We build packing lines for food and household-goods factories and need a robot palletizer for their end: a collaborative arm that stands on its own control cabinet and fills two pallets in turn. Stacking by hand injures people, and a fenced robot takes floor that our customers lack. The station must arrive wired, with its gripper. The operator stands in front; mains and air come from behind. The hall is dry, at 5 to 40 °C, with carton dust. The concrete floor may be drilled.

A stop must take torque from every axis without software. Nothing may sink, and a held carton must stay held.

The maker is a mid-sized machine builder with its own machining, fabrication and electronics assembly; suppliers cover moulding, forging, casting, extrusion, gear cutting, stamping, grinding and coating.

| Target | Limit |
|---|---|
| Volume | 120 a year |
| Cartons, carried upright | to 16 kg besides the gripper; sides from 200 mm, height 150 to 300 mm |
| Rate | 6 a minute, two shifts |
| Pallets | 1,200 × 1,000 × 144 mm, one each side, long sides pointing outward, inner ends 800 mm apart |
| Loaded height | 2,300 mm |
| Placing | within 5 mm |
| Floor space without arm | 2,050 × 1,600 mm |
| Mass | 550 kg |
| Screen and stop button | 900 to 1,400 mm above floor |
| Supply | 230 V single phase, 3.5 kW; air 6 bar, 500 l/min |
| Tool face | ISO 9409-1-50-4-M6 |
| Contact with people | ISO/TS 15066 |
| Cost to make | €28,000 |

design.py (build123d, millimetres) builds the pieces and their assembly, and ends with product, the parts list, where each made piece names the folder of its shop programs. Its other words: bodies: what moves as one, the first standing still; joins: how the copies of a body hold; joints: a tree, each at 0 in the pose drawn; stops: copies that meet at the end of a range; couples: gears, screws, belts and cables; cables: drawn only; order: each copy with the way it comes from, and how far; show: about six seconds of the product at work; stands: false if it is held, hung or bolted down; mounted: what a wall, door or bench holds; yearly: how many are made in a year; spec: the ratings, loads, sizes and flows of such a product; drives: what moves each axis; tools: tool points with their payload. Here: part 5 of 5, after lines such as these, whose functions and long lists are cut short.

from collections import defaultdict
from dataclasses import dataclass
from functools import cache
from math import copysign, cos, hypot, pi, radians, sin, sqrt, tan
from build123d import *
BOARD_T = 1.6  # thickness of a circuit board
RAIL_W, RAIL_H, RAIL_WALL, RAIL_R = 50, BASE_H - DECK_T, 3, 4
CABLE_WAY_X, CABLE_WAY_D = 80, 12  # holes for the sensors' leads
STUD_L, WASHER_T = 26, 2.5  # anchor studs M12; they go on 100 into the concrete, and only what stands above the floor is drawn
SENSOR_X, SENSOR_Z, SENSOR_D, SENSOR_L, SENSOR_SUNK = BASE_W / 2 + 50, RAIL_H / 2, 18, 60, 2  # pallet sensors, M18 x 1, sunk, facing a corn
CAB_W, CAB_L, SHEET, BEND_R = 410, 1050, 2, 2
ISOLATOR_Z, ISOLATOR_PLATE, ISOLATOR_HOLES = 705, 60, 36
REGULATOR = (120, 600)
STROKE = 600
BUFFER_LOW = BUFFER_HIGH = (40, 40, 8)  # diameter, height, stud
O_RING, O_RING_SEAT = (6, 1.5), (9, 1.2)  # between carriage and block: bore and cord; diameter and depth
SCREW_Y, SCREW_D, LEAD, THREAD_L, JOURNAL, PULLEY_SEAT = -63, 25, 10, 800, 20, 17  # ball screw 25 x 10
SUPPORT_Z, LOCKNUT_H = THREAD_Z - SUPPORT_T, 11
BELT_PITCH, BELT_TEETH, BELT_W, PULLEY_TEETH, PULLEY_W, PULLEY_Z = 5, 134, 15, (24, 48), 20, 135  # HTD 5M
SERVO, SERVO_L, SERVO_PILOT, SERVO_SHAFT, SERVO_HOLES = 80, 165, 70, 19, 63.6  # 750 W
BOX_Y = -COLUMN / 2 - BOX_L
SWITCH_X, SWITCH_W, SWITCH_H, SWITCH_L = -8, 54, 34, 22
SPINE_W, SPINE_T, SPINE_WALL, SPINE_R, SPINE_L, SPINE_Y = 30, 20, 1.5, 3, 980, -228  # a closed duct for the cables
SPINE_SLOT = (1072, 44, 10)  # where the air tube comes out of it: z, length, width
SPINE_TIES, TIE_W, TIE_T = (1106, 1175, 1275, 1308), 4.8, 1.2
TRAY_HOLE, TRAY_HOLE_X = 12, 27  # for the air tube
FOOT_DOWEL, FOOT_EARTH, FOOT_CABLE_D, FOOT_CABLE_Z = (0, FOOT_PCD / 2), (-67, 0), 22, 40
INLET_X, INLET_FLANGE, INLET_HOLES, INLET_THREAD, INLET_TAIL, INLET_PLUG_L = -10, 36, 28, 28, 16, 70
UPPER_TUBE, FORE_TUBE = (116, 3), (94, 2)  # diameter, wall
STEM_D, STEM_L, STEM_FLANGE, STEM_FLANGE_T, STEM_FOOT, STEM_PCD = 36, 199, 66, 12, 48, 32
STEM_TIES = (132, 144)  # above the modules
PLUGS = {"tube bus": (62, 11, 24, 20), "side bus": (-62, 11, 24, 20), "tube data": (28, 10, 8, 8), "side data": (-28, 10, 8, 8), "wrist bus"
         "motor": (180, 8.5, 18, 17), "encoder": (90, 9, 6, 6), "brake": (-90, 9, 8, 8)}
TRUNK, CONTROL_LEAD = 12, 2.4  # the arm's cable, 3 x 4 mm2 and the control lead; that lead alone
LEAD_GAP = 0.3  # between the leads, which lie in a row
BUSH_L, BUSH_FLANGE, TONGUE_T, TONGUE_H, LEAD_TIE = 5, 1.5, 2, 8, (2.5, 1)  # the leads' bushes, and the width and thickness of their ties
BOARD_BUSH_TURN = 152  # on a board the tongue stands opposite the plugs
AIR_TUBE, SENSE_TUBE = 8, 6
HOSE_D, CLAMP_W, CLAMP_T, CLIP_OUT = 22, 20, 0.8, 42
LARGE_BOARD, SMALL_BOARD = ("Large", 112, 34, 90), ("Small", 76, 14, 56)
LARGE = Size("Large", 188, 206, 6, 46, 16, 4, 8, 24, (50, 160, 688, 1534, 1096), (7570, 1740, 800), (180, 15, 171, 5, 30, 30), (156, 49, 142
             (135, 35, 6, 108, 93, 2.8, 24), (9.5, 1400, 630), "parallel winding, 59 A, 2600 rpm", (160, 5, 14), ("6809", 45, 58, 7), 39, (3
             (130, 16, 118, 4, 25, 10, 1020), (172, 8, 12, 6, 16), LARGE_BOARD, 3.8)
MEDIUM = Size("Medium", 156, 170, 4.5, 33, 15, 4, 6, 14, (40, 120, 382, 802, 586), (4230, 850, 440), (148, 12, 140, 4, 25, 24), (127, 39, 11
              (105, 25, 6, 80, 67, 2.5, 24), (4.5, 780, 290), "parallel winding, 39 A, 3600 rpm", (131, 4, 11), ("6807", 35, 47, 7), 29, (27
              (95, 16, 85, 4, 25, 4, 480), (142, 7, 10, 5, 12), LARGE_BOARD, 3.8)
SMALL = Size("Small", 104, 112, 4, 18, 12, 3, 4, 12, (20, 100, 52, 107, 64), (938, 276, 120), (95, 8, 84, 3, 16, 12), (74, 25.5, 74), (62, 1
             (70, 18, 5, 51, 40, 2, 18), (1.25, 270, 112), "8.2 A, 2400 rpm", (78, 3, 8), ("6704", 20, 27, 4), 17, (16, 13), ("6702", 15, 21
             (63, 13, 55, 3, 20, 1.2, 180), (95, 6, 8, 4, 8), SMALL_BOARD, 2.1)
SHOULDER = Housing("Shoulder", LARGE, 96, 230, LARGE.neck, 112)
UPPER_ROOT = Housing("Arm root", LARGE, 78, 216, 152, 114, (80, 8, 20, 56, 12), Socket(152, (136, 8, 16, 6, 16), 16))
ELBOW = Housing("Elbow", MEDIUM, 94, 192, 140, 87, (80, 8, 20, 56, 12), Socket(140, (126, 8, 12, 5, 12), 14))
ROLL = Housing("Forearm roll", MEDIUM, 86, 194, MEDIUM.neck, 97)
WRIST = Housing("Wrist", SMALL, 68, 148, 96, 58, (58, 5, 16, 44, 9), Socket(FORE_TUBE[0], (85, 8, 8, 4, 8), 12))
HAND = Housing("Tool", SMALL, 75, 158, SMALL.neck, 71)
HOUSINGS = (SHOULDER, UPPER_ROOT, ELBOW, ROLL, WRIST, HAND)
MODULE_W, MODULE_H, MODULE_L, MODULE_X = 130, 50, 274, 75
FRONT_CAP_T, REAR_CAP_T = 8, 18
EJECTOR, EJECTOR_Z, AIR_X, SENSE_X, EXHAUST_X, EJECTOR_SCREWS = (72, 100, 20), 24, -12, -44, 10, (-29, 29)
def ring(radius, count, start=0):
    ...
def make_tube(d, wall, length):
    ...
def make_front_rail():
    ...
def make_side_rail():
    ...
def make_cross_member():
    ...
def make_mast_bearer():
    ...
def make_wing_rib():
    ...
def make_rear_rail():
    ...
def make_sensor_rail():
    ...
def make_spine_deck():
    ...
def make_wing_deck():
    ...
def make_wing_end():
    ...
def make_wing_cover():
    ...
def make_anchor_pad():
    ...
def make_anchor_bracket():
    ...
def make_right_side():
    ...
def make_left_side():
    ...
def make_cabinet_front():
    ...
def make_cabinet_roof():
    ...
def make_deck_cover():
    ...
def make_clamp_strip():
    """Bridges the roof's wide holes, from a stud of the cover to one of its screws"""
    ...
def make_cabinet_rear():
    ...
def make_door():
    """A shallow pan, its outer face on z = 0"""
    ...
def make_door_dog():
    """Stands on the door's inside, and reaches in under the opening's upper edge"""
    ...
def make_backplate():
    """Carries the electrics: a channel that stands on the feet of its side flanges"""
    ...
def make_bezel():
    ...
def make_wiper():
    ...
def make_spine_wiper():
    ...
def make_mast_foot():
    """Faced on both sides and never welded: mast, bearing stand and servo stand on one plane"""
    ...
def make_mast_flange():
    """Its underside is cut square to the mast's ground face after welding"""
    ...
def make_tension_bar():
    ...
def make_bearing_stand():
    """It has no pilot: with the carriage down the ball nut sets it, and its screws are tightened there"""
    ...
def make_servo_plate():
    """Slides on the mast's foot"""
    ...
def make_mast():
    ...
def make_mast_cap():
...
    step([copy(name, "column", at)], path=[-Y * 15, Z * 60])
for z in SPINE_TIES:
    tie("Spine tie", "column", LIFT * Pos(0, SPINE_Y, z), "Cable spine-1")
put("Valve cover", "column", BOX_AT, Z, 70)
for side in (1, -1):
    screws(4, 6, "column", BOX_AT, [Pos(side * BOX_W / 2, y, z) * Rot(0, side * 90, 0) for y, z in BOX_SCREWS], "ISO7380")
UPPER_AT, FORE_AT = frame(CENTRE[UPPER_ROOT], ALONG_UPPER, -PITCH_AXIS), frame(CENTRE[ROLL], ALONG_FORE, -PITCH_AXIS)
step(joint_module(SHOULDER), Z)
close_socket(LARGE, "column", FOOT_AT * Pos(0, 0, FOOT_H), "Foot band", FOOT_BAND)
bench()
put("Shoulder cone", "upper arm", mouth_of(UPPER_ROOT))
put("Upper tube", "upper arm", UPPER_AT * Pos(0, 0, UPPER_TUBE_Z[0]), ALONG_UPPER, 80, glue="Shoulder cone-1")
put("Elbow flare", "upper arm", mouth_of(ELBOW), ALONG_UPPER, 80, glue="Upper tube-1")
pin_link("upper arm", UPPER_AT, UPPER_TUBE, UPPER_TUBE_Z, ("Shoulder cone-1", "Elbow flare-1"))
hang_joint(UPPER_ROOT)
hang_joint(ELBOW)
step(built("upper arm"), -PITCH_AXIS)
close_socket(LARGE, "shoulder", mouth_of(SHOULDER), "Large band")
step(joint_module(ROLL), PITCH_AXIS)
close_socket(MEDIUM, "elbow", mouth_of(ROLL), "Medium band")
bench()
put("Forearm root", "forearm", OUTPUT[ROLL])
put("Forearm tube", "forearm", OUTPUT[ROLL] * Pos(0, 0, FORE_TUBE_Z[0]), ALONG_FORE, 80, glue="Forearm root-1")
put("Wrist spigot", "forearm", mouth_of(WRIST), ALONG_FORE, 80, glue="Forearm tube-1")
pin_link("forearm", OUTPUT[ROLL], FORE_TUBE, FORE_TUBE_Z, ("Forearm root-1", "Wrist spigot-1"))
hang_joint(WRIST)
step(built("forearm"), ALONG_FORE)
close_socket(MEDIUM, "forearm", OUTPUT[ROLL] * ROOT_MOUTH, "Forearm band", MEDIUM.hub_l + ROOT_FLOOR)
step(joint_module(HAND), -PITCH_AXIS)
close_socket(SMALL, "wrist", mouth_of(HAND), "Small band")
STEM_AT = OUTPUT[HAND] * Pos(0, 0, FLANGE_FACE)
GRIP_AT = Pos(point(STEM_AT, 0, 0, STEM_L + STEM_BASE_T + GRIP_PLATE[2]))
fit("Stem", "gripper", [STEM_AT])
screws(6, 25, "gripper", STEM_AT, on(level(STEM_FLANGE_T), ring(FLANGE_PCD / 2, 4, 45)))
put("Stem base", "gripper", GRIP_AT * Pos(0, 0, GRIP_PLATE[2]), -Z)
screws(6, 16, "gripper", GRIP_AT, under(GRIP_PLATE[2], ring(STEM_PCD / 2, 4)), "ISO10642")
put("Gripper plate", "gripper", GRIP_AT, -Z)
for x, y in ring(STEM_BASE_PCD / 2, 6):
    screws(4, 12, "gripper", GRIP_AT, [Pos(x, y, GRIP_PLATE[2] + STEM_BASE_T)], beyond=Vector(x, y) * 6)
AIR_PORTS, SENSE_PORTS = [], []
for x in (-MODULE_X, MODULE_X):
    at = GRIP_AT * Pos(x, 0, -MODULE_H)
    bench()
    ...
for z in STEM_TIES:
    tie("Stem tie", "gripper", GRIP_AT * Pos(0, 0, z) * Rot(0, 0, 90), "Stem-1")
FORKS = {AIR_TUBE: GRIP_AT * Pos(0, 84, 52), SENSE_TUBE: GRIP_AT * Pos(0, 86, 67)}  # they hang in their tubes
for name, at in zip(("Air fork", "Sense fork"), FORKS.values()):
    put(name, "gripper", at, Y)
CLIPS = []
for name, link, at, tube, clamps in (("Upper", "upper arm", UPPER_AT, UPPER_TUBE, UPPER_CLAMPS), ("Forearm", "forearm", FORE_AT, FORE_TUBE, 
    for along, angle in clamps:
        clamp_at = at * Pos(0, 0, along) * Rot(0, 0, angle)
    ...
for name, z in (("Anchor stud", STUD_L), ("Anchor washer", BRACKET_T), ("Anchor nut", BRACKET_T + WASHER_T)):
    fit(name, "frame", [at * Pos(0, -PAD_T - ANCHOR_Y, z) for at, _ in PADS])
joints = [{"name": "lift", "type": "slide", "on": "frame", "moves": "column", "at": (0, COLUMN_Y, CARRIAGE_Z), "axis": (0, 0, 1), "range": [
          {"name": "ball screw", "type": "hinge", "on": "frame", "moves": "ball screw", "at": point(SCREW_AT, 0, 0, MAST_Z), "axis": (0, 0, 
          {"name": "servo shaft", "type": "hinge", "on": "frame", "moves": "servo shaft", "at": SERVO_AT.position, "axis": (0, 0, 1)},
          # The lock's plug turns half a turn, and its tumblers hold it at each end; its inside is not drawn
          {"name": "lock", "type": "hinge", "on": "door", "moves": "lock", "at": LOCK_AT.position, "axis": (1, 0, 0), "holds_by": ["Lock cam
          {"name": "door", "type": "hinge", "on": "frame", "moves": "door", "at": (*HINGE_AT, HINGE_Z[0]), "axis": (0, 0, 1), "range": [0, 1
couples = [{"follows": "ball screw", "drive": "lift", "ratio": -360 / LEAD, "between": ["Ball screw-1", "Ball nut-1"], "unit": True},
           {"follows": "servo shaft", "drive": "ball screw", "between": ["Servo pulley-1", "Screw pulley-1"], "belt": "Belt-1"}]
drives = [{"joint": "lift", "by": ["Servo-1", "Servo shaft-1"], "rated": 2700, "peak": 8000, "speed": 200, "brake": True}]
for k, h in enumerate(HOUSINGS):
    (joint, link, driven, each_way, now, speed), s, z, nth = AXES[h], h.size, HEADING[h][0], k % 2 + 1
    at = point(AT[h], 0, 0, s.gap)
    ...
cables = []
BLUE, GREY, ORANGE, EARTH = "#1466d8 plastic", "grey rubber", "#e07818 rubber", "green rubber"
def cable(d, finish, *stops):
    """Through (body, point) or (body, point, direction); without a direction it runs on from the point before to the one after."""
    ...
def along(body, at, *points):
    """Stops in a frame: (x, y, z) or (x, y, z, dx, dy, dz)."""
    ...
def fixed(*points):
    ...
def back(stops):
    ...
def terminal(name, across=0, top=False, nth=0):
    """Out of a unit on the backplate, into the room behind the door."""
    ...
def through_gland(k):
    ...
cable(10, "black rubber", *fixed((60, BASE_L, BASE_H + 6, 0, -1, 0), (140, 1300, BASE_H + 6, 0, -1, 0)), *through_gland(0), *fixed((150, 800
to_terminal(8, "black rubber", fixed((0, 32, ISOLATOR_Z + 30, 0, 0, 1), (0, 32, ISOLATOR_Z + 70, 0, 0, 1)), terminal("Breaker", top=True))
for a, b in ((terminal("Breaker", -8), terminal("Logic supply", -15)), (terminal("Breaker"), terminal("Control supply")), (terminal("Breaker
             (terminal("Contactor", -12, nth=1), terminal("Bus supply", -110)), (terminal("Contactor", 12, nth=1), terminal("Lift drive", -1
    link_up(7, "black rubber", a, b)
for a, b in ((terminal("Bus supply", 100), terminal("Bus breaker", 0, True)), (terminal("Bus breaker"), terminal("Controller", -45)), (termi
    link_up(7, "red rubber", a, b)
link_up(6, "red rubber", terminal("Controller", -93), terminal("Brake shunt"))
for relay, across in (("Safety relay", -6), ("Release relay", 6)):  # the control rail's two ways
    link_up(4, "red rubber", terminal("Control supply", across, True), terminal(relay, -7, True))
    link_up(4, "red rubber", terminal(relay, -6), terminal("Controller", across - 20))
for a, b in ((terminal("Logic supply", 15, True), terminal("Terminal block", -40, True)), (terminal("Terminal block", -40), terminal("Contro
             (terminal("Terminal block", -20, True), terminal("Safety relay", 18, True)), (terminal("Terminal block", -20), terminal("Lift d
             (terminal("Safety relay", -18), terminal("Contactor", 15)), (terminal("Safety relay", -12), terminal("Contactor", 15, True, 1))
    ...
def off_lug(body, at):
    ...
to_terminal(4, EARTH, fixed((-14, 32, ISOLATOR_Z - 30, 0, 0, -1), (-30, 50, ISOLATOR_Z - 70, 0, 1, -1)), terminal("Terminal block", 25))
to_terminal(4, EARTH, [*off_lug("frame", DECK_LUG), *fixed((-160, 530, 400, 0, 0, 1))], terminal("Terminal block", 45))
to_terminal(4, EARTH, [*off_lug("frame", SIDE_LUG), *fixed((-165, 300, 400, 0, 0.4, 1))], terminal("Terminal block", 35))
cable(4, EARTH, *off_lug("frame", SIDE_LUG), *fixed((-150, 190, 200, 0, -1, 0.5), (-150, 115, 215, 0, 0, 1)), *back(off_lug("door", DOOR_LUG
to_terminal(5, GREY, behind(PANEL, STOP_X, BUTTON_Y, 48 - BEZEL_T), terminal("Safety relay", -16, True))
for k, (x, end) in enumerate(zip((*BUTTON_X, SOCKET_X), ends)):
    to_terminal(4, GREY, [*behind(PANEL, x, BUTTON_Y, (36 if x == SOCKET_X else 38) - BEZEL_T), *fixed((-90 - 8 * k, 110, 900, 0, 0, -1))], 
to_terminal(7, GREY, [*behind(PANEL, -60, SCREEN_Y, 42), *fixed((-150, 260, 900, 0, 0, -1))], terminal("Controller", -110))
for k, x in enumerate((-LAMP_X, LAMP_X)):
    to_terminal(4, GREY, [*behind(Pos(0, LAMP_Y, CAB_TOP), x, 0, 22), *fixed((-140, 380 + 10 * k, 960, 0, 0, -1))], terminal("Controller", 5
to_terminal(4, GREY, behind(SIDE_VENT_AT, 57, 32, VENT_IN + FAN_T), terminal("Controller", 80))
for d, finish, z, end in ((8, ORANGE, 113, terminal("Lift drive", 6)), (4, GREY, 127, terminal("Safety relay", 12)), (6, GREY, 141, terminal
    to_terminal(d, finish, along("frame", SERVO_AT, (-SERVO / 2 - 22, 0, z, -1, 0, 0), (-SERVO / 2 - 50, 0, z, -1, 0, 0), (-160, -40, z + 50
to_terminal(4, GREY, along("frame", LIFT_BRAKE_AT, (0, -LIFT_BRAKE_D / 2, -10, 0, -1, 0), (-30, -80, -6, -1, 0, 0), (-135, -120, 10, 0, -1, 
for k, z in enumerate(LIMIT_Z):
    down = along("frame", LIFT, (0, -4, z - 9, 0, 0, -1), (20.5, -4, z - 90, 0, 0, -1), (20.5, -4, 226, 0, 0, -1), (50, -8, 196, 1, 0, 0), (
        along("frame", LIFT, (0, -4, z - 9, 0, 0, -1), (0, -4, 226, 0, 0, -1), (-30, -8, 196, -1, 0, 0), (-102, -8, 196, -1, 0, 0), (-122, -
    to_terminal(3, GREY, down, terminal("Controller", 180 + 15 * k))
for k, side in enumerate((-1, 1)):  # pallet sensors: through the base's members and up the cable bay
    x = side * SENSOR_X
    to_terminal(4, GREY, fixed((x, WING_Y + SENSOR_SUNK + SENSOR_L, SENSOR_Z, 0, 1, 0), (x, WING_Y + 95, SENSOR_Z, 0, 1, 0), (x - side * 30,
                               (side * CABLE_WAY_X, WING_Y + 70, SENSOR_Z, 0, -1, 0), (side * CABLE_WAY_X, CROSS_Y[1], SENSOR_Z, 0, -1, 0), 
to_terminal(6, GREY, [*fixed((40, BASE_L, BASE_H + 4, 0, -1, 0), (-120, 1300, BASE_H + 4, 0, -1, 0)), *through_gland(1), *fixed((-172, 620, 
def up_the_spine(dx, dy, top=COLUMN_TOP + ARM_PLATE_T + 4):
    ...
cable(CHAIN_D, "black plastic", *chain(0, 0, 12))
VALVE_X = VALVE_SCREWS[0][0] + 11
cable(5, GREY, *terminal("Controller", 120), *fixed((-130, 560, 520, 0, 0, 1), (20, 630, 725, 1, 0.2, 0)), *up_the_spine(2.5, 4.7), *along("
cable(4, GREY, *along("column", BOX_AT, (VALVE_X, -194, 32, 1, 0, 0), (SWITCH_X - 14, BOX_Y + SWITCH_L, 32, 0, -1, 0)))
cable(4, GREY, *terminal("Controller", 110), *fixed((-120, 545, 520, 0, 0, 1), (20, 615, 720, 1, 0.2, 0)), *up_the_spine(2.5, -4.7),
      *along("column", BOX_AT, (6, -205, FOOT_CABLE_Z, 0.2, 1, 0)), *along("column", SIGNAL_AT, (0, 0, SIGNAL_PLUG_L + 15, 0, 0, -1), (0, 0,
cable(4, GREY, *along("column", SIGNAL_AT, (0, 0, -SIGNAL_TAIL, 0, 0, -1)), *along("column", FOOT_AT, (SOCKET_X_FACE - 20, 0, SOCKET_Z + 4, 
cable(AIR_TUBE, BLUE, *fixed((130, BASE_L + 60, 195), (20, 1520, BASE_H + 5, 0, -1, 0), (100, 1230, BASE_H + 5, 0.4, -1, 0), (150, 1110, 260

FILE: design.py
cable(AIR_TUBE, BLUE, *fixed((REGULATOR[0] + 21, CAB_L + 21, REGULATOR[1] + 8, 1, 0, 0), (165, CAB_L + 70, 630, 0, 0, 1)), *through_gland(2), *fixed((150, 800, 720), (80, 710, 740)),
      *up_the_spine(9.2, 0, SPINE_SLOT[0] - 18), *along("column", LIFT, *(((SPINE_W + AIR_TUBE) / 2, SPINE_Y, z, 0, 0, 1) for z in (SPINE_SLOT[0] + 18, SPINE_TIES[-1]))),
      *along("column", BOX_AT, (TRAY_HOLE_X, SPINE_Y, -4, 0, 0, 1), (TRAY_HOLE_X, SPINE_Y, 4, 0, 0, 1), (TRAY_HOLE_X, -200, 26, 0, 1, 0), (-2, -170, 20, -1, 0, 0), (VALVE_X, -170, 20, -1, 0, 0)))


# ---- through the joints
def plug(h, name, dx=0, dy=0):
    """Where a lead leaves its plug."""
    s, (x, y) = h.size, board_plug(h.size.board, name)
    return x + dx, dy - y, s.drive_board - BOARD_T - PLUGS[name][2 if s.board is LARGE_BOARD else 3]

def arch(start, end, d):
    """Over the board, from beside a plug into it, in two bends of three diameters."""
    (x, y), r = start, 3 * d
    u, v = ((b - a) / hypot(end[0] - x, end[1] - y) for a, b in zip(start, end))
    return [(x, y, end[2], 0, 0, -1), (x + r * u, y + r * v, end[2] - r, u, v, 0), (end[0] - r * u, end[1] - r * v, end[2] - r, u, v, 0), (*end, 0, 0, 1)]


def tube_leg(h, name, d, lane):
    """From outside the hub, through the output tube, to a plug; the two cores take lane -1 and 1, the control lead 0."""
    s, y = h.size, lane * ((d + CONTROL_LEAD) / 2 + LEAD_GAP)
    rear = ring(y, 1, BOARD_BUSH_TURN - 90)[0]
    return (along(AXES[h][2], OUTPUT[h], (0, y, s.hub_end + 9, 0, 0, -1), (0, y, s.hub_end + 5 - BUSH_L, 0, 0, -1))
            + along(AXES[h][1], AT[h], (*rear, s.ring_face, 0, 0, -1), *arch(rear, plug(h, name, y), d)))


def side_leg(h, name, d, lane):
    """From the branch, past the motor and inside the cap's flange, to a plug; a link's leads come through the bush in its hub."""
    s, y = h.size, lane * ((d + CONTROL_LEAD) / 2 + LEAD_GAP)
    x = s.slim + 1.3 + d / 2
    inside = min(x, s.barrel / 2 - s.rim - s.bulge - d / 2 - 0.3)
    bush = [(h.reach + h.socket.hub[1] + TONGUE_H, y, h.axis, -1, 0, 0)] if h.socket else []
    return along(AXES[h][1], AT[h], *bush, (x + 3 * d, y, h.axis, -1, 0, 0), (x, y, h.axis - 3 * d, 0, 0, -1), (x, y, s.plate_back - 1, 0, 0, -1), *arch((inside, y), plug(h, name, y), d))


def leads(s):
    return (("bus", s.core, -1, "black rubber"), ("data", CONTROL_LEAD, 0, ORANGE), ("bus", s.core, 1, "red rubber"))


# The arm's cable ends in the plug on the foot; single cores run on from the socket.
SOCKET_TAIL = along("column", INLET_AT, (0, 0, -INLET_TAIL, 0, 0, -1))
cable(TRUNK, ORANGE, *terminal("Controller", -80), *fixed((-140, 480, 520, 0, 0, 1), (20, 620, 740, 1, 0.2, 0)), *up_the_spine(-6.3, 0),
      *along("column", BOX_AT, (INLET_X, SPINE_Y + 38, FOOT_CABLE_Z, 0, 1, 0)), *along("column", INLET_AT, (0, 0, INLET_PLUG_L - 16, 0, 0, -1)))
cable(LARGE.core, EARTH, *SOCKET_TAIL, *back(off_lug("column", FOOT_LUG)))
for kind, d, lane, finish in leads(LARGE):
    tube, side = (f"tube {kind}", d, lane), (f"side {kind}", d, lane)
    into_hub = tube_leg(SHOULDER, *tube)
    cable(d, finish, *SOCKET_TAIL, ("column", into_hub[0][1] - Z * 15, Z), *into_hub)
    cable(d, finish, *back(side_leg(SHOULDER, *side)), *tube_leg(UPPER_ROOT, *tube))
    cable(d, finish, *back(side_leg(UPPER_ROOT, *side)), *side_leg(ELBOW, *side))
    cable(d, finish, *back(side_leg(ROLL, *side)), *tube_leg(ELBOW, *tube))
for kind, d, lane, finish in leads(SMALL):
    cable(d, finish, *back(tube_leg(ROLL, "wrist bus" if lane else "tube data", d, lane)), *side_leg(WRIST, f"side {kind}", d, lane))
    cable(d, finish, *back(side_leg(HAND, f"side {kind}", d, lane)), *tube_leg(WRIST, f"tube {kind}", d, lane))
for h in HOUSINGS:
    s, link, at = h.size, AXES[h][1], AT[h]
    for k, (dz, dy) in enumerate(ring(0.6 * s.core, 3, -120), -1):
        end, z, r = plug(h, "motor", dy=k * 1.5 * s.core), s.lead_z + dz, 3 * s.core
        x = min(-s.slim - r, end[0] - 2 * r - 1)
        cable(s.core, "black rubber", *along(link, at, (s.motor[5] - s.motor[0] / 2, dy, z, -1, 0, 0), (x + r, dy, z, -1, 0, 0), (x, end[1], z - r, 0, 0, -1), *arch((x, end[1]), end, s.core)))
    for name, d, finish, r, z in (("brake", 1.2, "red rubber", s.brake[0] / 2 - 1, s.brake_rear - 0.6), ("encoder", 0.5, "white plastic", s.bearing[1] / 2 + 14.5, s.reader + 2)):
        end = plug(h, name)
        side, edge = copysign(1, end[1]), s.slim + 1.5 + d
        cable(d, finish, *along(link, at, (0, side * r, z, 0, side, 0), (0, side * (edge - 3 * d), z, 0, side, 0), (0, side * edge, z - 3 * d, 0, 0, -1), *arch((0, side * edge), end, d)))

# ---- the hose along the arm is a conduit for two tubes, which fork at its end: air to the ejectors, and the chambers' vacuum back to the switch
cable(SENSE_TUBE, BLUE, *along("column", BOX_AT, (SWITCH_X + 20, BOX_Y + SWITCH_L, 40, 0, 1, 0), (8, -205, 53, -0.4, 1, 0), (-32, -168, 54, -0.8, 1, 0), (-76, -104, 46, -0.8, 1, 0)))
CLIP = [along(link, at, (0, 0, 0, 0, 0, 1)) for link, at in CLIPS]
HOSE_END = along("gripper", GRIP_AT, (0, 40, 88, 0, 0.3, -1))
cable(HOSE_D, "black rubber", *along("column", BOX_AT, (-50, -141, 30, -0.2, 1, 0.3), (-76, -104, 46, -0.8, 1, 0), (-122, -20, 38), (-80, 200, 0), (-80, 430, 55), (-110, 505, 140), (-150, 490, 220), (-225, 400, 255)),
      *along("upper arm", UPPER_AT, (110, -110, 170)), *CLIP[0], *along("upper arm", UPPER_AT, (72, 42, 480)), *CLIP[1], *along("upper arm", UPPER_AT, (50, 105, 855), (128, 30, 895), (85, -90, 885)),
      *along("forearm", FORE_AT, (40, -110, 160)), *CLIP[2], *along("forearm", FORE_AT, (25, -112, 390), (50, -55, 570)), *CLIP[3], *along("forearm", FORE_AT, (55, 85, 840), (70, 105, 930)),
      *along("gripper", GRIP_AT, (0, 110, 262), (-3, 45, 205), *((0, (STEM_D + HOSE_D) / 2, z, 0, 0, -1) for z in STEM_TIES[::-1])), *HOSE_END)
for d, ports in ((AIR_TUBE, AIR_PORTS), (SENSE_TUBE, SENSE_PORTS)):
    inlet, *outlets = (along("gripper", FORKS[d] * leg, (0, 0, FORK_LEG - 10, 0, 0, 1), (0, 0, FORK_LEG, 0, 0, 1)) for leg in FORK_WAYS)
    cable(d, BLUE, *HOSE_END, *back(inlet))
    for outlet, at in zip(outlets, ports):
        cable(d, BLUE, *outlet, *along("gripper", at, (0, 0, 22, 0, 0, -1), (0, 0, 8, 0, 0, -1)))


def copies(piece, shape):
    return [at * shape for at in places[piece]]


if __name__ == "__main__":
    assembly = Compound(children=[
        *copies("Front rail", make_front_rail()),  # Front rail
        *copies("Side rail", make_side_rail()),  # Side rail
        *copies("Cross member", make_cross_member()),  # Cross member
        *copies("Mast bearer", make_mast_bearer()),  # Mast bearer
        *copies("Sensor rail", make_sensor_rail()),  # Sensor rail
        *copies("Wing rib", make_wing_rib()),  # Wing rib
        *copies("Rear rail", make_rear_rail()),  # Rear rail
        *copies("Wing end", make_wing_end()),  # Wing end
        *copies("Spine deck", make_spine_deck()),  # Spine deck
        *copies("Wing deck", make_wing_deck()),  # Wing deck
        *copies("Anchor pad", make_anchor_pad()),  # Anchor pad
        *copies("Anchor bracket", make_anchor_bracket()),  # Anchor bracket
        *copies("Grommet", make_grommet(CABLE_WAY_D, RAIL_WALL)),  # Grommet
        *copies("Pallet sensor", make_turned((0, 0), (SENSOR_D / 2, 0), (SENSOR_D / 2, SENSOR_L), (0, SENSOR_L))),  # Pallet sensor
        *copies("Panel nut 18", make_nut(18, 22, 4)),  # Panel nut 18
        *copies("Wing cover", make_wing_cover()),  # Wing cover
        *copies("Mast", make_mast()),  # Mast
        *copies("Mast flange", make_mast_flange()),  # Mast flange
        *copies("Mast foot", make_mast_foot()),  # Mast foot
        *copies("Mast cap", make_mast_cap()),  # Mast cap
        *copies("Tension bar", make_tension_bar()),  # Tension bar
        *copies("Bearing stand", make_bearing_stand()),  # Bearing stand
        *copies("Screw support", make_support_housing()),  # Screw support
        *copies("Support inner rings", make_support_sleeve()),  # Support inner rings
        *copies("Lower buffer", make_buffer(*BUFFER_LOW)),  # Lower buffer
        *copies("Limit switch", make_limit_switch()),  # Limit switch
        *copies("Guide rail", make_guide_rail()),  # Guide rail
        *copies("Guide block", make_guide_block()),  # Guide block
        *copies("Carriage", make_carriage()),  # Carriage
        *copies("Ball screw", make_ball_screw()),  # Ball screw
        *copies("Ball nut", make_ball_nut()),  # Ball nut
        *copies("Grease nipple", make_grease_nipple()),  # Grease nipple
        *copies("O-ring", make_o_ring(*O_RING)),  # O-ring
        *copies("Steady bearing inner", make_inner_ring(JOURNAL, 32, 7)),  # Steady bearing inner
        *copies("Steady bearing outer", make_outer_ring(JOURNAL, 32, 7)),  # Steady bearing outer
        *copies("Screw steady", make_screw_steady()),  # Screw steady
        *copies("Upper buffer", make_buffer(*BUFFER_HIGH)),  # Upper buffer
        *copies("Locknut", make_nut(JOURNAL, 27, LOCKNUT_H)),  # Locknut
        *copies("Lift brake key", make_key(PULLEY_SEAT)),  # Lift brake key
        *copies("Lift brake", make_lift_brake()),  # Lift brake
        *copies("Lift brake disc", make_lift_brake_disc()),  # Lift brake disc
        *copies("Screw pulley key", make_key(PULLEY_SEAT)),  # Screw pulley key
        *copies("Screw pulley", make_pulley(PULLEY_TEETH[1], PULLEY_SEAT)),  # Screw pulley
        *copies("Servo plate", make_servo_plate()),  # Servo plate
        *copies("Servo", make_servo()),  # Servo
        *copies("Servo shaft", make_servo_shaft()),  # Servo shaft
        *copies("Servo pulley key", make_key(SERVO_SHAFT)),  # Servo pulley key
        *copies("Servo pulley", make_pulley(PULLEY_TEETH[0], SERVO_SHAFT)),  # Servo pulley
        *copies("Belt", make_belt()),  # Belt
        *copies("Washer M8", make_tube(16, 3.8, WASHER_8_T)),  # Washer M8
        *copies("Column shim", make_column_shim()),  # Column shim
        *copies("Column", make_column()),  # Column
        *copies("Column head", make_column_head()),  # Column head
        *copies("Spine stay", make_spine_stay()),  # Spine stay
        *copies("Dowel", make_dowel()),  # Dowel
        *copies("Backplate", make_backplate()),  # Backplate
        *copies("Stud M5x10", make_stud(5, 10)),  # Stud M5x10
        *copies("Stud M5x12", make_stud(5, 12)),  # Stud M5x12
        *copies("Controller", make_unit("Controller")),  # Controller
        *copies("Nut M5", make_nut(5, 8, 4.7)),  # Nut M5
        *copies("Bus supply", make_unit("Bus supply")),  # Bus supply
        *copies("Lift drive", make_unit("Lift drive")),  # Lift drive
        *copies("Brake shunt", make_unit("Brake shunt")),  # Brake shunt
        *copies("Mounting rail", make_din_rail()),  # Mounting rail
        *copies("Breaker", make_module("Breaker")),  # Breaker
        *copies("Contactor", make_module("Contactor")),  # Contactor
        *copies("Safety relay", make_module("Safety relay")),  # Safety relay
        *copies("Release relay", make_module("Release relay")),  # Release relay
        *copies("Logic supply", make_module("Logic supply")),  # Logic supply
        *copies("Control supply", make_module("Control supply")),  # Control supply
        *copies("Bus breaker", make_module("Bus breaker")),  # Bus breaker
        *copies("Terminal block", make_module("Terminal block")),  # Terminal block
        *copies("Earth lug", make_earth_lug()),  # Earth lug
        *copies("Lock washer", make_tube(11.8, 2.85, LOCK_WASHER_T)),  # Lock washer
        *copies("Cabinet roof", make_cabinet_roof()),  # Cabinet roof
        *copies("Right side", make_right_side()),  # Right side
        *copies("Left side", make_left_side()),  # Left side
        *copies("Cabinet front", make_cabinet_front()),  # Cabinet front
        *copies("Cabinet rear", make_cabinet_rear()),  # Cabinet rear
        *copies("Hinge pin half", make_hinge_half(False)),  # Hinge pin half
        *copies("Stud M6x12", make_stud(6, 12)),  # Stud M6x12
        *copies("Nut M6", make_nut(6, 10, 5.2)),  # Nut M6

        *copies("Chain bracket", make_chain_bracket()),  # Chain bracket
        *copies("Bezel", make_bezel()),  # Bezel
        *copies("Touch panel", make_touch_panel()),  # Touch panel
        *copies("Stop body", make_keyed_part(48, 56, 3)),  # Stop body
        *copies("Stop head", make_stop_head()),  # Stop head
        *copies("Panel nut 22", make_nut(22, 26, 4)),  # Panel nut 22
        *copies("USB socket", make_keyed_part(36, 32, 9, 2)),  # USB socket
        *copies("Push button", make_button()),  # Push button
        *copies("Panel nut 19", make_nut(19, 23, 4)),  # Panel nut 19
        *copies("Lamp base", make_panel_part(22, 22, 50, 24)),  # Lamp base
        *copies("Lamp dome", make_lamp_dome()),  # Lamp dome
        *copies("Vent", make_vent()),  # Vent
        *copies("Fan", make_fan()),  # Fan
        *copies("Isolator", make_isolator_body()),  # Isolator
        *copies("Isolator base", make_isolator_plate(0, 7, ISOLATOR_PLATE + 2)),  # Isolator base
        *copies("Isolator plate", make_isolator_plate(7, 9, ISOLATOR_PLATE - 2)),  # Isolator plate
        *copies("Isolator knob", make_isolator_knob()),  # Isolator knob
        *copies("Gland", make_gland()),  # Gland
        *copies("Panel nut 20", make_nut(20, 24, 4)),  # Panel nut 20
        *copies("Air regulator", make_regulator()),  # Air regulator
        *copies("Deck cover", make_deck_cover()),  # Deck cover
        *copies("Stud M4x12", make_stud(4, 12)),  # Stud M4x12
        *copies("Clamp strip", make_clamp_strip()),  # Clamp strip
        *copies("Wiper", make_wiper()),  # Wiper
        *copies("Spine wiper", make_spine_wiper()),  # Spine wiper
        *copies("Door", make_door()),  # Door
        *copies("Door dog", make_door_dog()),  # Door dog
        *copies("Door seal", make_door_seal()),  # Door seal
        *copies("Hinge socket half", make_hinge_half(True)),  # Hinge socket half
        *copies("Lock body", make_lock_body()),  # Lock body
        *copies("Lock plug", make_lock_plug()),  # Lock plug
        *copies("Lock cam", make_lock_cam()),  # Lock cam
        *copies("Arm plate", make_arm_plate()),  # Arm plate
        *copies("Arm foot", make_arm_foot()),  # Arm foot
        *copies("Service socket", make_service_socket()),  # Service socket
        *copies("Arm socket", make_arm_socket()),  # Arm socket
        *copies("Arm plug", make_arm_plug()),  # Arm plug
        *copies("Signal socket", make_signal_socket()),  # Signal socket
        *copies("Signal plug", make_signal_plug()),  # Signal plug
        *copies("Hardened washer M12", make_tube(24, 5.5, WASHER_T)),  # Hardened washer M12
        *copies("Valve tray", make_valve_tray()),  # Valve tray
        *copies("Tray ear", make_tray_ear()),  # Tray ear
        *copies("Cable spine", make_cable_spine()),  # Cable spine
        *copies("Stud M4x10", make_stud(4, 10)),  # Stud M4x10
        *copies("Clinch nut", make_clinch_nut()),  # Clinch nut
        *copies("Tray grommet", make_grommet(TRAY_HOLE, SHEET)),  # Tray grommet
        *copies("Spine bush", make_spine_bush()),  # Spine bush
        *copies("Spine tie", make_tie(SPINE_W, SPINE_T, SPINE_R, AIR_TUBE)),  # Spine tie
        *copies("Air valve", make_valve()),  # Air valve
        *copies("Nut M4", make_nut(4, 7, 3.2)),  # Nut M4
        *copies("Vacuum switch", make_vacuum_switch()),  # Vacuum switch
        *copies("Valve cover", make_valve_cover()),  # Valve cover
        *copies("Shoulder housing", make_housing(SHOULDER)),  # Shoulder housing
        *copies("Large motor case", make_motor_case(LARGE)),  # Large motor case
        *copies("Large wave spring", make_wave_spring(LARGE)),  # Large wave spring
        *copies("Large stator", make_stator(LARGE)),  # Large stator
        *copies("Large reducer", make_reducer_body(LARGE)),  # Large reducer
        *copies("Large reducer output", make_reducer_output(LARGE)),  # Large reducer output
        *copies("Large wave generator", make_wave_generator(LARGE)),  # Large wave generator
        *copies("Large rotor shaft", make_rotor_shaft(LARGE)),  # Large rotor shaft
        *copies("Large rotor", make_rotor(LARGE)),  # Large rotor
        *copies("Large bearing inner", make_inner_ring(*LARGE.bearing[1:])),  # Large bearing inner
        *copies("Large bearing outer", make_outer_ring(*LARGE.bearing[1:])),  # Large bearing outer
        *copies("Large brake", make_brake(LARGE)),  # Large brake
        *copies("Large brake disc", make_brake_disc(LARGE)),  # Large brake disc
        *copies("Large motor code ring", make_motor_code_ring(LARGE)),  # Large motor code ring
        *copies("Large hub", make_hub(LARGE)),  # Large hub
        *copies("Diamond pin", make_diamond_pin()),  # Diamond pin
        *copies("Large output tube", make_output_tube(LARGE)),  # Large output tube
        *copies("Large output code ring", make_output_code_ring(LARGE)),  # Large output code ring
        *copies("Large end plate", make_end_plate(LARGE)),  # Large end plate
        *copies("Large tube bearing inner", make_inner_ring(*LARGE.tube_bearing[1:])),  # Large tube bearing inner
        *copies("Large tube bearing outer", make_outer_ring(*LARGE.tube_bearing[1:])),  # Large tube bearing outer
        *copies("Large encoder reader", make_reader(LARGE)),  # Large encoder reader
        *copies("Standoff", make_standoff()),  # Standoff
        *copies("Gap pad", make_gap_pad()),  # Gap pad
        *copies("Large drive board", make_drive_board(LARGE.board)),  # Large drive board
        *copies("Large tube bush", make_tube_bush(LARGE)),  # Large tube bush
        *copies("Large board bush", make_board_bush(LARGE)),  # Large board bush
        *copies("Large lead tie", make_lead_tie(LARGE)),  # Large lead tie
        *copies("Large cap gasket", make_cap_gasket(LARGE)),  # Large cap gasket
        *copies("Large cap", make_cap(LARGE)),  # Large cap
        *copies("Foot band", make_foot_band()),  # Foot band
        *copies("Arm root housing", make_housing(UPPER_ROOT)),  # Arm root housing
        *copies("Arm root link hub", make_link_hub(UPPER_ROOT)),  # Arm root link hub
        *copies("Arm root link band", make_band(UPPER_ROOT.socket)),  # Arm root link band
        *copies("Shoulder cone", make_shoulder_cone()),  # Shoulder cone
        *copies("Upper tube", make_upper_tube()),  # Upper tube
        *copies("Tube pin", make_dowel()),  # Tube pin
        *copies("Elbow housing", make_housing(ELBOW)),  # Elbow housing
        *copies("Elbow link hub", make_link_hub(ELBOW)),  # Elbow link hub
        *copies("Elbow link band", make_band(ELBOW.socket)),  # Elbow link band
        *copies("Medium motor case", make_motor_case(MEDIUM)),  # Medium motor case
        *copies("Medium wave spring", make_wave_spring(MEDIUM)),  # Medium wave spring
        *copies("Medium stator", make_stator(MEDIUM)),  # Medium stator
        *copies("Medium reducer", make_reducer_body(MEDIUM)),  # Medium reducer
        *copies("Medium reducer output", make_reducer_output(MEDIUM)),  # Medium reducer output
        *copies("Medium wave generator", make_wave_generator(MEDIUM)),  # Medium wave generator
        *copies("Medium rotor shaft", make_rotor_shaft(MEDIUM)),  # Medium rotor shaft
        *copies("Medium rotor", make_rotor(MEDIUM)),  # Medium rotor
        *copies("Medium bearing inner", make_inner_ring(*MEDIUM.bearing[1:])),  # Medium bearing inner
        *copies("Medium bearing outer", make_outer_ring(*MEDIUM.bearing[1:])),  # Medium bearing outer
        *copies("Medium brake", make_brake(MEDIUM)),  # Medium brake
        *copies("Medium brake disc", make_brake_disc(MEDIUM)),  # Medium brake disc
        *copies("Medium motor code ring", make_motor_code_ring(MEDIUM)),  # Medium motor code ring
        *copies("Medium hub", make_hub(MEDIUM)),  # Medium hub
        *copies("Medium output tube", make_output_tube(MEDIUM)),  # Medium output tube
        *copies("Medium output code ring", make_output_code_ring(MEDIUM)),  # Medium output code ring
        *copies("Medium end plate", make_end_plate(MEDIUM)),  # Medium end plate
        *copies("Medium tube bearing inner", make_inner_ring(*MEDIUM.tube_bearing[1:])),  # Medium tube bearing inner
        *copies("Medium tube bearing outer", make_outer_ring(*MEDIUM.tube_bearing[1:])),  # Medium tube bearing outer
        *copies("Medium encoder reader", make_reader(MEDIUM)),  # Medium encoder reader
        *copies("Medium tube bush", make_tube_bush(MEDIUM)),  # Medium tube bush
        *copies("Medium cap gasket", make_cap_gasket(MEDIUM)),  # Medium cap gasket
        *copies("Medium cap", make_cap(MEDIUM)),  # Medium cap
        *copies("Elbow flare", make_elbow_flare()),  # Elbow flare
        *copies("Large band", make_band(LARGE)),  # Large band
        *copies("Forearm roll housing", make_housing(ROLL)),  # Forearm roll housing
        *copies("Forearm root", make_forearm_root()),  # Forearm root
        *copies("Forearm tube", make_forearm_tube()),  # Forearm tube
        *copies("Wrist housing", make_housing(WRIST)),  # Wrist housing
        *copies("Wrist link hub", make_link_hub(WRIST)),  # Wrist link hub
        *copies("Wrist link band", make_band(WRIST.socket)),  # Wrist link band
        *copies("Small motor case", make_motor_case(SMALL)),  # Small motor case
        *copies("Small wave spring", make_wave_spring(SMALL)),  # Small wave spring
        *copies("Small stator", make_stator(SMALL)),  # Small stator
        *copies("Small reducer", make_reducer_body(SMALL)),  # Small reducer
        *copies("Small reducer output", make_reducer_output(SMALL)),  # Small reducer output
        *copies("Small wave generator", make_wave_generator(SMALL)),  # Small wave generator
        *copies("Small rotor shaft", make_rotor_shaft(SMALL)),  # Small rotor shaft
        *copies("Small rotor", make_rotor(SMALL)),  # Small rotor
        *copies("Small bearing inner", make_inner_ring(*SMALL.bearing[1:])),  # Small bearing inner
        *copies("Small bearing outer", make_outer_ring(*SMALL.bearing[1:])),  # Small bearing outer
        *copies("Small brake", make_brake(SMALL)),  # Small brake
        *copies("Small brake disc", make_brake_disc(SMALL)),  # Small brake disc
        *copies("Small motor code ring", make_motor_code_ring(SMALL)),  # Small motor code ring
        *copies("Small hub", make_hub(SMALL)),  # Small hub
        *copies("Small output tube", make_output_tube(SMALL)),  # Small output tube
        *copies("Small output code ring", make_output_code_ring(SMALL)),  # Small output code ring
        *copies("Small end plate", make_end_plate(SMALL)),  # Small end plate
        *copies("Small tube bearing inner", make_inner_ring(*SMALL.tube_bearing[1:])),  # Small tube bearing inner
        *copies("Small tube bearing outer", make_outer_ring(*SMALL.tube_bearing[1:])),  # Small tube bearing outer
        *copies("Small encoder reader", make_reader(SMALL)),  # Small encoder reader
        *copies("Small drive board", make_drive_board(SMALL.board)),  # Small drive board
        *copies("Small tube bush", make_tube_bush(SMALL)),  # Small tube bush
        *copies("Small board bush", make_board_bush(SMALL)),  # Small board bush
        *copies("Small lead tie", make_lead_tie(SMALL)),  # Small lead tie
        *copies("Small cap gasket", make_cap_gasket(SMALL)),  # Small cap gasket
        *copies("Small cap", make_cap(SMALL)),  # Small cap
        *copies("Wrist spigot", make_wrist_spigot()),  # Wrist spigot
        *copies("Medium band", make_band(MEDIUM)),  # Medium band
        *copies("Forearm band", make_forearm_band()),  # Forearm band
        *copies("Tool housing", make_housing(HAND)),  # Tool housing
        *copies("Tool flange", make_tool_flange()),  # Tool flange
        *copies("Small band", make_band(SMALL)),  # Small band
        *copies("Stem", make_stem()),  # Stem
        *copies("Stem base", make_stem_base()),  # Stem base
        *copies("Stem tie", make_tie(STEM_D, STEM_D, STEM_D / 2, HOSE_D)),  # Stem tie
        *copies("Gripper plate", make_gripper_plate()),  # Gripper plate
        *copies("Gripper profile", make_gripper_profile()),  # Gripper profile
        *copies("Module gasket", make_module_gasket()),  # Module gasket
        *copies("Front cap", make_front_cap()),  # Front cap
        *copies("Rear cap", make_rear_cap()),  # Rear cap
        *copies("Ejector", make_ejector()),  # Ejector
        *copies("Push fitting", make_push_fitting(AIR_TUBE)),  # Push fitting
        *copies("Sense fitting", make_push_fitting(SENSE_TUBE)),  # Sense fitting
        *copies("Air fork", make_fork(AIR_TUBE)),  # Air fork
        *copies("Sense fork", make_fork(SENSE_TUBE)),  # Sense fork
        *copies("Cup nipple", make_cup_nipple()),  # Cup nipple
        *copies("Suction cup", make_cup()),  # Suction cup
        *copies("Upper band clamp", make_band_clamp(UPPER_TUBE[0], 26)),  # Upper band clamp
        *copies("Upper hose clip", make_hose_clip(UPPER_TUBE[0])),  # Upper hose clip
        *copies("Forearm band clamp", make_band_clamp(FORE_TUBE[0], -32)),  # Forearm band clamp
        *copies("Forearm hose clip", make_hose_clip(FORE_TUBE[0])),  # Forearm hose clip
        *copies("Anchor stud", make_turned((0, 0), (6, 0), (6, -STUD_L), (0, -STUD_L))),  # Anchor stud
        *copies("Anchor washer", make_tube(24, 5.5, WASHER_T)),  # Anchor washer
        *copies("Anchor nut", make_nut(12, 18, 10.8)),  # Anchor nut
        *copies("Button screw M4x10", make_screw("ISO7380", 4, 10)),  # Button screw M4x10
        *copies("Button screw M4x6", make_screw("ISO7380", 4, 6)),  # Button screw M4x6
        *copies("Button screw M6x10", make_screw("ISO7380", 6, 10)),  # Button screw M6x10
        *copies("Button screw M6x8", make_screw("ISO7380", 6, 8)),  # Button screw M6x8
        *copies("Cap screw M10x20", make_screw("ISO4762", 10, 20)),  # Cap screw M10x20
        *copies("Cap screw M10x30", make_screw("ISO4762", 10, 30)),  # Cap screw M10x30
        *copies("Cap screw M10x35", make_screw("ISO4762", 10, 35)),  # Cap screw M10x35
        *copies("Cap screw M10x50", make_screw("ISO4762", 10, 50)),  # Cap screw M10x50
        *copies("Cap screw M12x55", make_screw("ISO4762", 12, 55)),  # Cap screw M12x55
        *copies("Cap screw M3x10", make_screw("ISO4762", 3, 10)),  # Cap screw M3x10
        *copies("Cap screw M3x16", make_screw("ISO4762", 3, 16)),  # Cap screw M3x16
        *copies("Cap screw M3x20", make_screw("ISO4762", 3, 20)),  # Cap screw M3x20
        *copies("Cap screw M3x5", make_screw("ISO4762", 3, 5)),  # Cap screw M3x5
        *copies("Cap screw M3x6", make_screw("ISO4762", 3, 6)),  # Cap screw M3x6
        *copies("Cap screw M3x8", make_screw("ISO4762", 3, 8)),  # Cap screw M3x8
        *copies("Cap screw M4x10", make_screw("ISO4762", 4, 10)),  # Cap screw M4x10
        *copies("Cap screw M4x12", make_screw("ISO4762", 4, 12)),  # Cap screw M4x12
        *copies("Cap screw M4x16", make_screw("ISO4762", 4, 16)),  # Cap screw M4x16
        *copies("Cap screw M4x20", make_screw("ISO4762", 4, 20)),  # Cap screw M4x20
        *copies("Cap screw M4x25", make_screw("ISO4762", 4, 25)),  # Cap screw M4x25
        *copies("Cap screw M4x30", make_screw("ISO4762", 4, 30)),  # Cap screw M4x30
        *copies("Cap screw M4x35", make_screw("ISO4762", 4, 35)),  # Cap screw M4x35
        *copies("Cap screw M4x8", make_screw("ISO4762", 4, 8)),  # Cap screw M4x8
        *copies("Cap screw M5x10", make_screw("ISO4762", 5, 10)),  # Cap screw M5x10
        *copies("Cap screw M5x12", make_screw("ISO4762", 5, 12)),  # Cap screw M5x12
        *copies("Cap screw M5x16", make_screw("ISO4762", 5, 16)),  # Cap screw M5x16
        *copies("Cap screw M5x30", make_screw("ISO4762", 5, 30)),  # Cap screw M5x30
        *copies("Cap screw M6x16", make_screw("ISO4762", 6, 16)),  # Cap screw M6x16
        *copies("Cap screw M6x20", make_screw("ISO4762", 6, 20)),  # Cap screw M6x20
        *copies("Cap screw M6x25", make_screw("ISO4762", 6, 25)),  # Cap screw M6x25
        *copies("Cap screw M6x40", make_screw("ISO4762", 6, 40)),  # Cap screw M6x40
        *copies("Cap screw M8x12", make_screw("ISO4762", 8, 12)),  # Cap screw M8x12
        *copies("Cap screw M8x20", make_screw("ISO4762", 8, 20)),  # Cap screw M8x20
        *copies("Cap screw M8x25", make_screw("ISO4762", 8, 25)),  # Cap screw M8x25
        *copies("Cap screw M8x30", make_screw("ISO4762", 8, 30)),  # Cap screw M8x30
        *copies("Set screw M5x6", make_screw("ISO4026", 5, 6)),  # Set screw M5x6
        *copies("Sunk screw M3x10", make_screw("ISO10642", 3, 10)),  # Sunk screw M3x10
        *copies("Sunk screw M4x20", make_screw("ISO10642", 4, 20)),  # Sunk screw M4x20
        *copies("Sunk screw M4x8", make_screw("ISO10642", 4, 8)),  # Sunk screw M4x8
        *copies("Sunk screw M5x12", make_screw("ISO10642", 5, 12)),  # Sunk screw M5x12
        *copies("Sunk screw M6x16", make_screw("ISO10642", 6, 16)),  # Sunk screw M6x16
        *copies("Sunk screw M6x20", make_screw("ISO10642", 6, 20)),  # Sunk screw M6x20
    ])

product = {
    "name": "Cobot palletizer on a lifting pedestal cabinet",
    "yearly": 120,
    "pieces": pieces,
    "bodies": bodies,
    "joins": joins,
    "joints": joints,
    "couples": couples,
    "drives": drives,
    "stops": [{"joint": "lift", "at": 0, "between": ["Carriage-1", "Lower buffer-1"]}, {"joint": "lift", "at": STROKE, "between": ["Carriage-1", "Upper buffer-1"]}],
    "tools": [{"on": "Tool flange-1", "at": STEM_AT.position, "payload_kg": 16}],
    "cables": cables,
    "order": benches[0],
    "stands": False,
    "mounted": [f"{piece}-{k}" for piece in ("Anchor bracket", "Anchor stud") for k in (1, 2, 3, 4)],
    "show": [{"move": {"J2 shoulder": -12, "J3 elbow": -4, "J5 wrist": -16}, "seconds": 1},
             {"move": {"lift": 400, "J2 shoulder": 12, "J3 elbow": -10, "J5 wrist": 2}, "seconds": 1.5},
             {"move": {"J1 base": 85, "J4 forearm": 12, "J6 tool": 90}, "seconds": 1.5},
             {"move": {"lift": 0, "J2 shoulder": -38, "J3 elbow": 4, "J4 forearm": 0, "J5 wrist": -34}, "seconds": 1.5},
             {"move": {"lift": 150, "J2 shoulder": 0, "J3 elbow": 0, "J5 wrist": 0}, "seconds": 1},
             {"move": {"lift": 0, "J1 base": 0, "J6 tool": 0}, "seconds": 1.5}],
    "spec": {"grams": 415000, "volts": 230, "watts": 3500,
             "flows": [{"of": "air", "bar": 6, "in": point(at, 0, 0, 12), "out": point(at, EXHAUST_X - AIR_X, 2 - REAR_CAP_T / 2, EJECTOR_Z - MODULE_H), "bore": 1.5} for at in AIR_PORTS]},
}
